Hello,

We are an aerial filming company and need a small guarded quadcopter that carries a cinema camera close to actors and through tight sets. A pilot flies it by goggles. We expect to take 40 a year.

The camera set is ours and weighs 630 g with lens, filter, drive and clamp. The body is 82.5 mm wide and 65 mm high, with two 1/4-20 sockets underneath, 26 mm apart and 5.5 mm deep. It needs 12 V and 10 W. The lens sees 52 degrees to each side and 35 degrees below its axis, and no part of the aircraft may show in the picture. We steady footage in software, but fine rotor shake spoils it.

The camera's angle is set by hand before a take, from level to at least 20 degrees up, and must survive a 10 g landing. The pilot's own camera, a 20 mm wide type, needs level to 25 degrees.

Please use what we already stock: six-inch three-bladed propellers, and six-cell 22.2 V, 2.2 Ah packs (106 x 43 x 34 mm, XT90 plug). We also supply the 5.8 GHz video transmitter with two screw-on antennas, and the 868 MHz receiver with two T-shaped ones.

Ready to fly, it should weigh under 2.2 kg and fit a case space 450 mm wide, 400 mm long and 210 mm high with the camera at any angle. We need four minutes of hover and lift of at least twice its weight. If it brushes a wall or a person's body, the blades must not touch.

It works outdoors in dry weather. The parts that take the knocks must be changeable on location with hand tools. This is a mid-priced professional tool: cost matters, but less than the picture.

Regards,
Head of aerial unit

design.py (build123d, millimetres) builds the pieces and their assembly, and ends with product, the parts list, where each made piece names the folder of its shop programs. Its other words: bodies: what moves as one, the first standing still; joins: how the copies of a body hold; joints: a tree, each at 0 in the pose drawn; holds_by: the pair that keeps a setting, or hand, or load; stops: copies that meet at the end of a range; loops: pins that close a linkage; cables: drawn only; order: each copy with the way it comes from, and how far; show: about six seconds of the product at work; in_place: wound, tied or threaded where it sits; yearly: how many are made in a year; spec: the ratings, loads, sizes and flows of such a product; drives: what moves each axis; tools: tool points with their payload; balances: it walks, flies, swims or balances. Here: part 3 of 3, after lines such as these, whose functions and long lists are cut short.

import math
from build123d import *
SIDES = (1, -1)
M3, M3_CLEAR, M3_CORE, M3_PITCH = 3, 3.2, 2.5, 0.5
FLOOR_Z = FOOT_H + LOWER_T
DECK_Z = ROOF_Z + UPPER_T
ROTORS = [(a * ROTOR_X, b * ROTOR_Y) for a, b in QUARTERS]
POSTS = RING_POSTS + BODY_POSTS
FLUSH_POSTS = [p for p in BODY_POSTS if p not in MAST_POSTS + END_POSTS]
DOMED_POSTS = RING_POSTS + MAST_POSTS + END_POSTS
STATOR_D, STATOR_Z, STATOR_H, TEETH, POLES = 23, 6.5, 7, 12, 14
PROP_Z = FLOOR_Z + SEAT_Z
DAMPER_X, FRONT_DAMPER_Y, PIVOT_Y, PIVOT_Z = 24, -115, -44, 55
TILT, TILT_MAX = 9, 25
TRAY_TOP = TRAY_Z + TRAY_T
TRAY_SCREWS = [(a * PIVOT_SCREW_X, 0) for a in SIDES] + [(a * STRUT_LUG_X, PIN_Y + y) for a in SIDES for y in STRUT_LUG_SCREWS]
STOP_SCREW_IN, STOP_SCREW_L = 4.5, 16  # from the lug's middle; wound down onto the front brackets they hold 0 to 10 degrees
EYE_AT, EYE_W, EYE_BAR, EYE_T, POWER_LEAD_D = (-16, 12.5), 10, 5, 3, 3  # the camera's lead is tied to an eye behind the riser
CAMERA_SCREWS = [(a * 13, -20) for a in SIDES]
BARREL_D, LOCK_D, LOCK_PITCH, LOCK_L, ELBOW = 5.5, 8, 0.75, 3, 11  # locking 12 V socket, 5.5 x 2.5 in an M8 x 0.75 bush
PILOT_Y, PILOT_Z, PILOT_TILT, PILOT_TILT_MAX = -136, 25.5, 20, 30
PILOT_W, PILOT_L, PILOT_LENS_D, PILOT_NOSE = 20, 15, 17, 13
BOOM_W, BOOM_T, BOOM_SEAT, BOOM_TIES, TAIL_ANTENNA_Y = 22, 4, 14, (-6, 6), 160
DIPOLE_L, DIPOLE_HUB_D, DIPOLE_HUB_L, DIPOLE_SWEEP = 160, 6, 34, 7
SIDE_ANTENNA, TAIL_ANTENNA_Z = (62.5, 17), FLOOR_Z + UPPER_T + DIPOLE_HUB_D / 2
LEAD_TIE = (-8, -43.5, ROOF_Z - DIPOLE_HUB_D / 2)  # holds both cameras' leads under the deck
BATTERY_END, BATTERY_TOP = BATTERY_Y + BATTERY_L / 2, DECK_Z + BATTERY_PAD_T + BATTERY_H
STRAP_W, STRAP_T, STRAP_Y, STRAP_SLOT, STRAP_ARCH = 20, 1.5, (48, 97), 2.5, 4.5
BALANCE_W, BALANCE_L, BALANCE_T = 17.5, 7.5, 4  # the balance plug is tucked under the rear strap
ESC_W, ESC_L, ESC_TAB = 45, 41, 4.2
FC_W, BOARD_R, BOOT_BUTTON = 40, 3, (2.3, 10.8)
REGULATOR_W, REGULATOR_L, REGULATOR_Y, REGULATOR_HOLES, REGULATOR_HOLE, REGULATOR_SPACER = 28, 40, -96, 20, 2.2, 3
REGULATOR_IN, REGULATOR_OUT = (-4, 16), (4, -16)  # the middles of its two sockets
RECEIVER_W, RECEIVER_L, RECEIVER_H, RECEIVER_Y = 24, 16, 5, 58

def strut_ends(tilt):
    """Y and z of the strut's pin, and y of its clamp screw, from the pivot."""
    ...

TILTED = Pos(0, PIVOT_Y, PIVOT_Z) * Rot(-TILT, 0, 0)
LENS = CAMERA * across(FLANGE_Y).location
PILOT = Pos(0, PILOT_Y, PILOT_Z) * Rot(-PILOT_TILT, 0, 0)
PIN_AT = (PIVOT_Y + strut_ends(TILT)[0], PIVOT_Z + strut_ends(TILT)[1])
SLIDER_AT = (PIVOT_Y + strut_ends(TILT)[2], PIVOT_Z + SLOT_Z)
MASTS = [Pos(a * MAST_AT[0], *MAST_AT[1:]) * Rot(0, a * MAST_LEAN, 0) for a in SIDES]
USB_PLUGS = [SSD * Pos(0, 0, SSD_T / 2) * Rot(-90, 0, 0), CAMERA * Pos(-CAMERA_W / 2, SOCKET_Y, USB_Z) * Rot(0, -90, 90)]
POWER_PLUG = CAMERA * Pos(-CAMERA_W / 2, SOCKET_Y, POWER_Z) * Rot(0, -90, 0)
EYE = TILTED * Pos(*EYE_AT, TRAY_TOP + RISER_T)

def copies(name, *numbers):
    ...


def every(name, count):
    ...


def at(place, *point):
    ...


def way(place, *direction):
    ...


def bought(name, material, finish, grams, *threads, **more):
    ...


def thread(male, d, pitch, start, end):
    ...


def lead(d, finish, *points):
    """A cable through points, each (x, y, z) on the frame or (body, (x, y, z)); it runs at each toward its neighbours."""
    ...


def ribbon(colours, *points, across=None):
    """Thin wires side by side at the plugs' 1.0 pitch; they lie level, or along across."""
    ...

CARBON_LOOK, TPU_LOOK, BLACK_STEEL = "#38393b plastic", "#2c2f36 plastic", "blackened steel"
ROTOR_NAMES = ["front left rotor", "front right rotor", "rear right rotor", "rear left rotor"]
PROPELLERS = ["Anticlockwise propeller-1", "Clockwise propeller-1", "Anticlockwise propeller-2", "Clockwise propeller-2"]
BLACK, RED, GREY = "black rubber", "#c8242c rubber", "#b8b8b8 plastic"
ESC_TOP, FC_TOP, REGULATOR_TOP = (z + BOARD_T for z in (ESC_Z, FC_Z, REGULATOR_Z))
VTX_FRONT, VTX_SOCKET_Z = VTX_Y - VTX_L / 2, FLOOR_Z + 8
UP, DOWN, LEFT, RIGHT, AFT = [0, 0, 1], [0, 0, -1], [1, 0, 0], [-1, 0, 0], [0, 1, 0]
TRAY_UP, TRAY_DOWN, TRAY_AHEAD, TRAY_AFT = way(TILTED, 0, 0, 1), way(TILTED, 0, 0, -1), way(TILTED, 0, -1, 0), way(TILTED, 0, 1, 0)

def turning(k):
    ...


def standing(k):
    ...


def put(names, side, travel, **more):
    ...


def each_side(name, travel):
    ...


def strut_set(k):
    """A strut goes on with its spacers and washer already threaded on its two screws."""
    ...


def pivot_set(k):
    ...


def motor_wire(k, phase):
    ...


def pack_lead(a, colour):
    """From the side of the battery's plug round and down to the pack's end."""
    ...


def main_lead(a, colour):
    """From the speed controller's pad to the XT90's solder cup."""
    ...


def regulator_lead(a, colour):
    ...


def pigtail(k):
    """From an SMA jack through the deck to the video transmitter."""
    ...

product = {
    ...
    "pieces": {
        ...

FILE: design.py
        "Strut screw": {"bought": "ISO7380 M3x16", "finish": "stainless steel"},
        "Stop screw": bought("hexagon socket set screw M3 x 16, flat point, with nylon locking patch", "steel", BLACK_STEEL, 0.8, thread(True, M3, M3_PITCH, (0, 0, 0), (0, 0, -STOP_SCREW_L))),  # drawn wound up, for level
        "Rail screw": {"bought": "ISO7380 M3x14", "finish": "stainless steel"},
        **{name: {"bought": "ISO10642 M3x10", "finish": BLACK_STEEL} for name in ("Deck screw", "Camera plate screw")},
        "Damper screw": {"bought": "ISO7380 M3x16", "finish": BLACK_STEEL},
        "Stack screw": {"bought": "ISO7380 M3x30", "finish": BLACK_STEEL},
        "Pilot camera screw": {"bought": "ISO4762 M2x6", "finish": BLACK_STEEL},
        "Transmitter screw": {"bought": "ISO4762 M2x8", "finish": BLACK_STEEL},
        "Regulator screw": {"bought": "ISO4762 M2x12", "finish": BLACK_STEEL},
        "Regulator nut": {"bought": "ISO4032 M2"},
        "Stack nut": {"bought": "ISO4032 M3"},
        **{name: {"bought": "ISO10511 M3"} for name in ("Stack lock nut", "Damper nut", "Rail nut")},
    },
    "bodies": {
        "frame": ["Lower plate-1"],
        **{name: [*turning(k + 1), PROPELLERS[k], f"Propeller nut-{k + 1}"] for k, name in enumerate(ROTOR_NAMES)},
        "platform": [*(f"{n}-1" for n in ("Camera plate", "Pivot bar", "Lens support", "Saddle pad", "Riser", "Camera pad", "Cinema camera", "Lens mount", "Lens release", "Lens", "Filter ring", "Filter glass",
                                          "SSD clamp", "SSD clamp screw", "SSD", "Power plug", "Camera lead tie")),
                     *(c for n in ("Pivot screw", "Pivot wave washer", "Strut lug", "Lens support screw", "Insert", "Camera screw", "Camera washer", "USB plug", "Long spacer", "Strut screw", "Stop screw") for c in every(n, 2)),
                     *every("Camera plate screw", len(TRAY_SCREWS))],
        "struts": every("Strut", 2),
        "slider": ["Cross tube-1", *every("Short spacer", 2), *every("Clamp washer", 2), *every("Clamp screw", 2)],
        "pilot camera": ["Pilot camera-1", "Pilot camera lens-1", *every("Pilot camera screw", 2), *every("Pilot wave washer", 2), *every("Pilot friction washer", 2)],
    },
    "joints": [
        *({"name": name, "type": "hinge", "on": "frame", "moves": name, "at": [x, y, FLOOR_Z + STATOR_Z], "axis": UP} for name, (x, y) in zip(ROTOR_NAMES, ROTORS)),
        {"name": "camera tilt", "type": "hinge", "on": "frame", "moves": "platform", "at": [0, PIVOT_Y, PIVOT_Z], "axis": RIGHT, "range": [-TILT, TILT_MAX - TILT], "holds_by": ["Short spacer-1", "Rail-1"]},
        {"name": "strut", "type": "hinge", "on": "platform", "moves": "struts", "at": [0, *PIN_AT], "axis": LEFT},
        {"name": "slider", "type": "slide", "on": "frame", "moves": "slider", "at": [0, *SLIDER_AT], "axis": AFT, "range": [round(strut_ends(t)[2] - strut_ends(TILT)[2], 2) for t in (TILT_MAX, 0)]},
        {"name": "pilot tilt", "type": "hinge", "on": "frame", "moves": "pilot camera", "at": [0, PILOT_Y, PILOT_Z], "axis": RIGHT, "range": [-PILOT_TILT, PILOT_TILT_MAX - PILOT_TILT],
         "holds_by": ["Pilot friction washer-1", "Nose holder-1"]},
    ],
    "loops": [{"between": ["slider", "struts"], "at": [0, *SLIDER_AT], "axis": LEFT}],
    "stops": [{"joint": "camera tilt", "at": -TILT, "between": ["Strut lug-1", "Bracket-1"]},
              {"joint": "camera tilt", "at": TILT_MAX - TILT, "between": ["Cross tube-1", "Rail-1"]},
              *({"joint": "pilot tilt", "at": end, "between": ["Pilot camera-1", "Nose holder-1"]} for end in (-PILOT_TILT, PILOT_TILT_MAX - PILOT_TILT))],
    # 5.46 N mm an ampere: 18 A lasting, 35 A for 10 s; 27,000 rpm under load
    "drives": [{"joint": name, "by": [f"Motor stator-{k + 1}", f"Motor magnets-{k + 1}"], "rated": 0.1, "peak": 0.19, "speed": 162000, "brake": False} for k, name in enumerate(ROTOR_NAMES)],
    "tools": [{"on": "Camera plate-1", "at": at(TILTED, 0, CAMERA_SCREWS[0][1], TRAY_TOP), "payload_kg": 0.63}],
    "balances": True,  # it flies; the centre of mass lies 12 mm ahead of the rotors' middle, so the front pair gives 57% of the lift
    "joins": [
        ["Capacitor-1", "Speed controller-1", "solder"],
        ["Battery pad-1", "Upper plate-1", "glue"],
        # Adhesive tape
        ["Receiver-1", "Lower plate-1", "glue"],
        *([f"Battery {end} end-1", "Battery-1", "glue"] for end in ("front", "rear")),
        ["Saddle pad-1", "Lens support-1", "glue"],
        *([f"{end} pad-1", f"{end} holder-1", "glue"] for end in ("Nose", "Tail")),
        *(["Capacitor pad-1", other, "glue"] for other in ("Lower plate-1", "Capacitor-1")),
        *([tie, "Control antenna-1", "tie"] for tie in every("Tail tie", 2)),
        *([tie, "Control antenna-2", "tie"] for tie in every("Antenna tie", 2)),
        *([tie, "Lower plate-1", "tie"] for tie in every("Wire tie", 8)),
        ["Lead tie-1", "Upper plate-1", "tie"],
        ["Camera lead tie-1", "Riser-1", "tie"],
        ["Battery strap-2", "Balance plug-1", "tie"],
        *([strap, "Battery-1", "tie"] for strap in every("Battery strap", 2)),  # drawn tight through a buckle and closed by hooks and loops
        # Inserts are knurled and melted in
        *([insert, "Lens support-1", "press"] for insert in every("Insert", 2)),
        *([insert, "Tail holder-1", "press"] for insert in every("Socket insert", 2)),
        ["Mast insert-1", "Left antenna holder-1", "press"],
        ["Mast insert-2", "Right antenna holder-1", "press"],
        ["SSD-1", "SSD clamp-1", "clamp"],
        # Plugs are held by their sprung contacts and come out by hand
        ["Battery plug-1", "XT90 socket-1", "press"],
        ["USB plug-1", "SSD-1", "press"],
        ["USB plug-2", "Cinema camera-1", "press"],
    ],
    # Battery rail: 6S pack, 21 to 25.2 V, 25 A in hover, 72 A lasting and 140 A for 10 s, by the XT90 and two 10 AWG leads to the speed controller and its capacitor.
    # Motors 1 to 4: speed controller channels 1 to 4 (75 A each), three 20 AWG wires a motor, 35 A peak. They have no brake or encoder: it senses back-EMF.
    # Flight controller: battery rail, current signal, telemetry and four motor signals by the eight-wire lead. Its gyroscope and barometer run on its own 3.3 V, 0.15 A.
    # 5 V, 1 A from the flight controller: receiver, by the four-wire lead. 9 V, 1 A from it: video transmitter, by the six-wire lead, and from there the pilot camera.
    # 12 V, 1.5 A from the camera regulator, which hangs on the battery pads: cinema camera by a locking plug, and by USB-C the SSD.
    # Stop: the radio's arming switch or its failsafe cuts all four motors; pulling the XT90 isolates the aircraft.
    # The flight pack has no fuse or cut-out: the flight controller measures its volts and amperes and warns the pilot. The camera regulator has a 2 A fuse.
    "cables": [
        *(motor_wire(k, phase) for k in range(4) for phase in range(3)),
        *(cable for a, colour in zip(SIDES, (RED, BLACK)) for cable in (pack_lead(a, colour), main_lead(a, colour), regulator_lead(a, colour))),
        *(pigtail(k) for k in range(2)),
        lead(3, BLACK, (20, BATTERY_END + 1, 66), (20.3, BATTERY_END + 2, 73), (18, BATTERY_END + 2.4, 81), (11, BATTERY_END + 2.3, BATTERY_TOP + 3.5), (2, BATTERY_END + 0.5, BATTERY_TOP + 4),
             (-4.5, BATTERY_END - 6, BATTERY_TOP + 2.6), (-6, BATTERY_END - 13, BATTERY_TOP + 2), (-6, STRAP_Y[1] + BALANCE_L / 2, BATTERY_TOP + 2)),  # balance lead
        *ribbon([RED, BLACK] + [GREY] * 6, (0, -ESC_L / 2, ESC_TOP + 1.4), (0, -24, ESC_TOP + 1.6), (0, -28.5, 21.7), (0, -24, FC_TOP + 1.3), (0, -FC_W / 2 + 1, FC_TOP + 0.5), across=LEFT),
        *ribbon([RED, BLACK, GREY, GREY, BLACK, GREY], (0, FC_W / 2 - 1, FC_TOP + 0.5), (0, 28, FC_TOP + 1.5), (1, 50, 24), (3, 70, VTX_SOCKET_Z), (4, VTX_FRONT - 1, VTX_SOCKET_Z), across=RIGHT),
        *ribbon([GREY, GREY, BLACK, RED], (-FC_W / 2 + 1, 0, FC_TOP + 0.5), (-22, 0.3, FC_TOP + 1), (-27, 7, 26), (-26, 24, 23), (-23, 46, 14), (-17, 55.5, 11), (-RECEIVER_W / 2, 56, 10.5)),
        lead(2.2, BLACK, ("pilot camera", at(PILOT, 0, PILOT_L / 2, 0)), ("pilot camera", at(PILOT, 0, 12, 0)), (-1, -112, 22), (-3.5, -92, 29), (-7.5, -62, 38.5), (LEAD_TIE[0] - 1.6, *LEAD_TIE[1:]), (-9, -20, 38), (-5, 20, 35), (-3, 52, 27), (-3.5, 70, VTX_SOCKET_Z + 0.5),
             (-4, VTX_FRONT - 1, VTX_SOCKET_Z)),
        lead(1.2, BLACK, (-9, RECEIVER_Y + RECEIVER_L / 2, 10.5), (-11, 70, 10.5), (-19, 75, 10.5), (-22, 86, 10.5), (-21, 114, 13), (-13, 124, 15), (-5, 136, 14.5), (0, 149, TAIL_ANTENNA_Z),
             (0, TAIL_ANTENNA_Y - DIPOLE_HUB_D / 2, TAIL_ANTENNA_Z)),
        lead(1.2, BLACK, (RECEIVER_W / 2, 56, 10.5), (18, 54, 11.5), (24, 40, 19), (34, 18, 28), (42, 8, 38), (45, 7, 46), (51, 9, 50), (SIDE_ANTENNA[0] - DIPOLE_HUB_D / 2, 10.5, DECK_Z + DIPOLE_HUB_D / 2)),
        lead(POWER_LEAD_D, BLACK, *((REGULATOR_OUT[0], REGULATOR_Y + REGULATOR_OUT[1], z) for z in (REGULATOR_TOP + 1, 19)), (3.6, -109, 26), (2.5, -100, 31), (-0.5, -80, 35), (-4.3, -60, 39), (LEAD_TIE[0] + 1.2, *LEAD_TIE[1:]),
             (-5, -30, 39.6), (-2.5, -19, 42.5), (-0.5, -12, 52), (0, -13, 63), (-2, -21, 72.5),
             *(("platform", p) for p in (*(at(EYE, x, 0, POWER_LEAD_D / 2) for x in (5, 0, -6)), at(EYE, -16, 2, 4), at(EYE, -26, 1.5, 9), at(POWER_PLUG, -1.5, ELBOW + 6, ELBOW - 2.5), at(POWER_PLUG, 0, ELBOW, ELBOW)))),
        lead(3.2, BLACK, *(("platform", p) for p in (at(USB_PLUGS[0], 0, 0, 14), at(USB_PLUGS[0], -0.3, 0, 17), at(TILTED, -4.5, 27.5, 98), at(TILTED, -15, 32, 93.5), at(TILTED, -37, 27, 81), at(TILTED, -62, 19, 70),
                                                     at(TILTED, -71, 6, 66), at(TILTED, -65, -5.5, 65), at(USB_PLUGS[1], 0, 0, 14)))),
    ],
    "order": [
        {"put": ["Lower plate-1"]},
        put(every("Lower bumper", 4), DOWN, 10),
        put(every("Post", len(POSTS)), UP, 10),
        put(every("Lower post screw", len(POSTS)), DOWN, 14),
        *(put(standing(k) + turning(k), UP, 40) for k in range(1, 5)),
        put(every("Motor washer", 16), DOWN, 6),
        put(every("Motor screw", 16), DOWN, 12),
        put(every("Stack screw", 4), DOWN, 34),
        put(every("Stack nut", 4), UP, 30),
        {"group": "speed controller", "steps": [{"put": ["Speed controller-1", "Speed controller transistors-1"]}, put(every("Grommet", 4), UP, 10), put("Capacitor-1", UP, 10)]},
        put("Capacitor pad-1", UP, 36),
        put("@speed controller", UP, 35),
        {"put": every("Wire tie", 8), "in_place": "tied"},
        put(every("Stack spacer", 4), UP, 20),
        {"group": "flight controller", "steps": [{"put": ["Flight controller-1"]}, put(copies("Grommet", 5, 6, 7, 8), UP, 10)]},
        put("@flight controller", UP, 25),
        put(every("Stack lock nut", 4), UP, 15),
        put(every("Regulator screw", 4), DOWN, 16),
        put(every("Regulator spacer", 4), UP, 12),
        put("Camera regulator-1", UP, 35),
        put(every("Regulator nut", 4), UP, 10),
        put("Video transmitter-1", UP, 36),
        put(every("Transmitter screw", 4), DOWN, 12),
        put("Receiver-1", UP, 36),
        {"group": "nose", "steps": [
            {"put": ["Nose holder-1"]},
            put("Nose pad-1", UP, 6),
            {"group": "pilot camera", "steps": [{"put": ["Pilot camera-1", "Pilot camera lens-1"]}, *each_side("Pilot friction washer", 5)]},
            put("@pilot camera", [0, -1, 0], 35),
            *each_side("Pilot wave washer", 10), *each_side("Pilot camera screw", 20)]},
        put("@nose", UP, 40),
        {"group": "tail", "steps": [{"put": ["Tail holder-1"]}, put("Tail pad-1", UP, 6), put(every("Socket insert", 2), UP, 8), put("XT90 socket-1", UP, 16), put(every("Socket screw", 2), UP, 20),
                                    put("Control antenna-1", UP, 10), {"put": every("Tail tie", 2), "in_place": "tied"}]},
        put("@tail", UP, 40),
        {"group": "deck", "steps": [
            {"put": ["Upper plate-1"]},
            put(every("Upper gel bush", 4), UP, 8),
            put(every("Lower gel bush", 4), DOWN, 8),
            put(every("Damper sleeve", 4), UP, 12),
            put(every("Bracket", 4), UP, 10),
            put(every("Damper screw", 4), UP, 22),
            put(every("Damper washer", 4), DOWN, 10),
            put(every("Damper nut", 4), DOWN, 10),
            put("Rail-1", LEFT, 12), put("Rail screw-1", LEFT, 20), put("Rail nut-1", RIGHT, 9),
            put("Cross tube-1", RIGHT, 10),
            put("Rail-2", RIGHT, 12), put("Rail screw-2", RIGHT, 20), put("Rail nut-2", LEFT, 9),
            put("Battery pad-1", UP, 10),
            put("Control antenna-2", UP, 12),
            {"put": every("Antenna tie", 2), "in_place": "tied"},
            *(step for k, hand in enumerate(("Left", "Right")) for step in (
                {"group": f"{hand} mast", "steps": [{"put": [f"{hand} antenna holder-1"]}, put(f"Mast insert-{k + 1}", DOWN, 8), put(f"SMA jack-{k + 1}", way(MASTS[k], 0, 0, -1), 16),
                                                    *(put(f"{name}-{k + 1}", way(MASTS[k], 0, 0, 1), 25) for name in ("SMA lock washer", "SMA nut"))]},
                put(f"@{hand} mast", UP, 15))),
            put(every("Mast screw", 2), DOWN, 12),
        ]},
        put("@deck", UP, 40),
        {"put": ["Lead tie-1"], "in_place": "tied"},
        put(every("Upper bumper", 4), UP, 12),
        put(every("Upper post screw", len(DOMED_POSTS)), UP, 12),
        put(every("Deck screw", len(FLUSH_POSTS)), UP, 12),
        {"group": "platform", "steps": [
            {"put": ["Camera plate-1"]},
            put("Pivot bar-1", TRAY_DOWN, 10),
            put(every("Strut lug", 2), TRAY_DOWN, 10),
            put(every("Camera plate screw", len(TRAY_SCREWS)), TRAY_UP, 14),
            put(every("Stop screw", 2), TRAY_UP, 20),
            {"group": "lens support", "steps": [{"put": ["Lens support-1"]}, put(every("Insert", 2), TRAY_DOWN, 8), put("Saddle pad-1", TRAY_UP, 10)]},
            put("@lens support", TRAY_UP, 10),
            put(every("Lens support screw", 2), TRAY_DOWN, 12),
            put("Riser-1", TRAY_UP, 20),
            put("Camera pad-1", TRAY_UP, 20),
            {"group": "camera", "steps": [
                {"put": ["Cinema camera-1", "Lens mount-1", "Lens release-1"]},
                put("Lens-1", TRAY_AHEAD, 12, turn={"at": at(LENS, 0, 0, 0), "axis": TRAY_AHEAD, "angle": 60}),
                put(["Filter ring-1", "Filter glass-1"], TRAY_AHEAD, 8),
                put("SSD clamp-1", TRAY_UP, 10),
                put("SSD clamp screw-1", TRAY_UP, 25),
                put("SSD-1", TRAY_AHEAD, 45),
                put("USB plug-1", TRAY_AFT, 22),
                put(["USB plug-2", "Power plug-1"], RIGHT, 12)]},
            put("@camera", TRAY_UP, 30),
            put(every("Camera washer", 2), TRAY_DOWN, 10),
            put(every("Camera screw", 2), TRAY_DOWN, 24)]},
        put("@platform", UP, 40),
        *pivot_set(1), *pivot_set(2), *strut_set(1), *strut_set(2),
        {"put": ["Camera lead tie-1"], "in_place": "tied"},
        *(put([f"Video antenna-{k + 1}", f"Video antenna cap-{k + 1}"], way(MASTS[k], 0, 0, 1), 40) for k in range(2)),
        put(["Battery-1", "Battery front end-1", "Battery rear end-1", "Balance plug-1"], UP, 50),
        {"put": every("Battery strap", 2), "in_place": "threaded"},
        put("Battery plug-1", UP, 15),
        *(put(name, UP, 25, turn={"at": [x, y, PROP_Z], "axis": UP, "angle": math.copysign(30, x * y)}) for name, (x, y) in zip(PROPELLERS, ROTORS)),
        put(every("Propeller nut", 4), UP, 15),
    ],
    "show": [
        {"move": {"camera tilt": -TILT, "pilot tilt": -PILOT_TILT}, "seconds": 0.8},
        {"move": {"camera tilt": TILT_MAX - TILT, "pilot tilt": PILOT_TILT_MAX - PILOT_TILT}, "seconds": 1.2},
        {"move": {"camera tilt": 0, "pilot tilt": 0}, "seconds": 0.8},
        {"move": {name: 2160 * (-1) ** k for k, name in enumerate(ROTOR_NAMES)}, "seconds": 3.2, "steady": True},
    ],
    "spec": {"grams": 1775, "size": [400, None, None], "volts": 22.2, "watts": 560, "run_hours": 0.07, "use": "outdoor", "rpm": 16000},
}
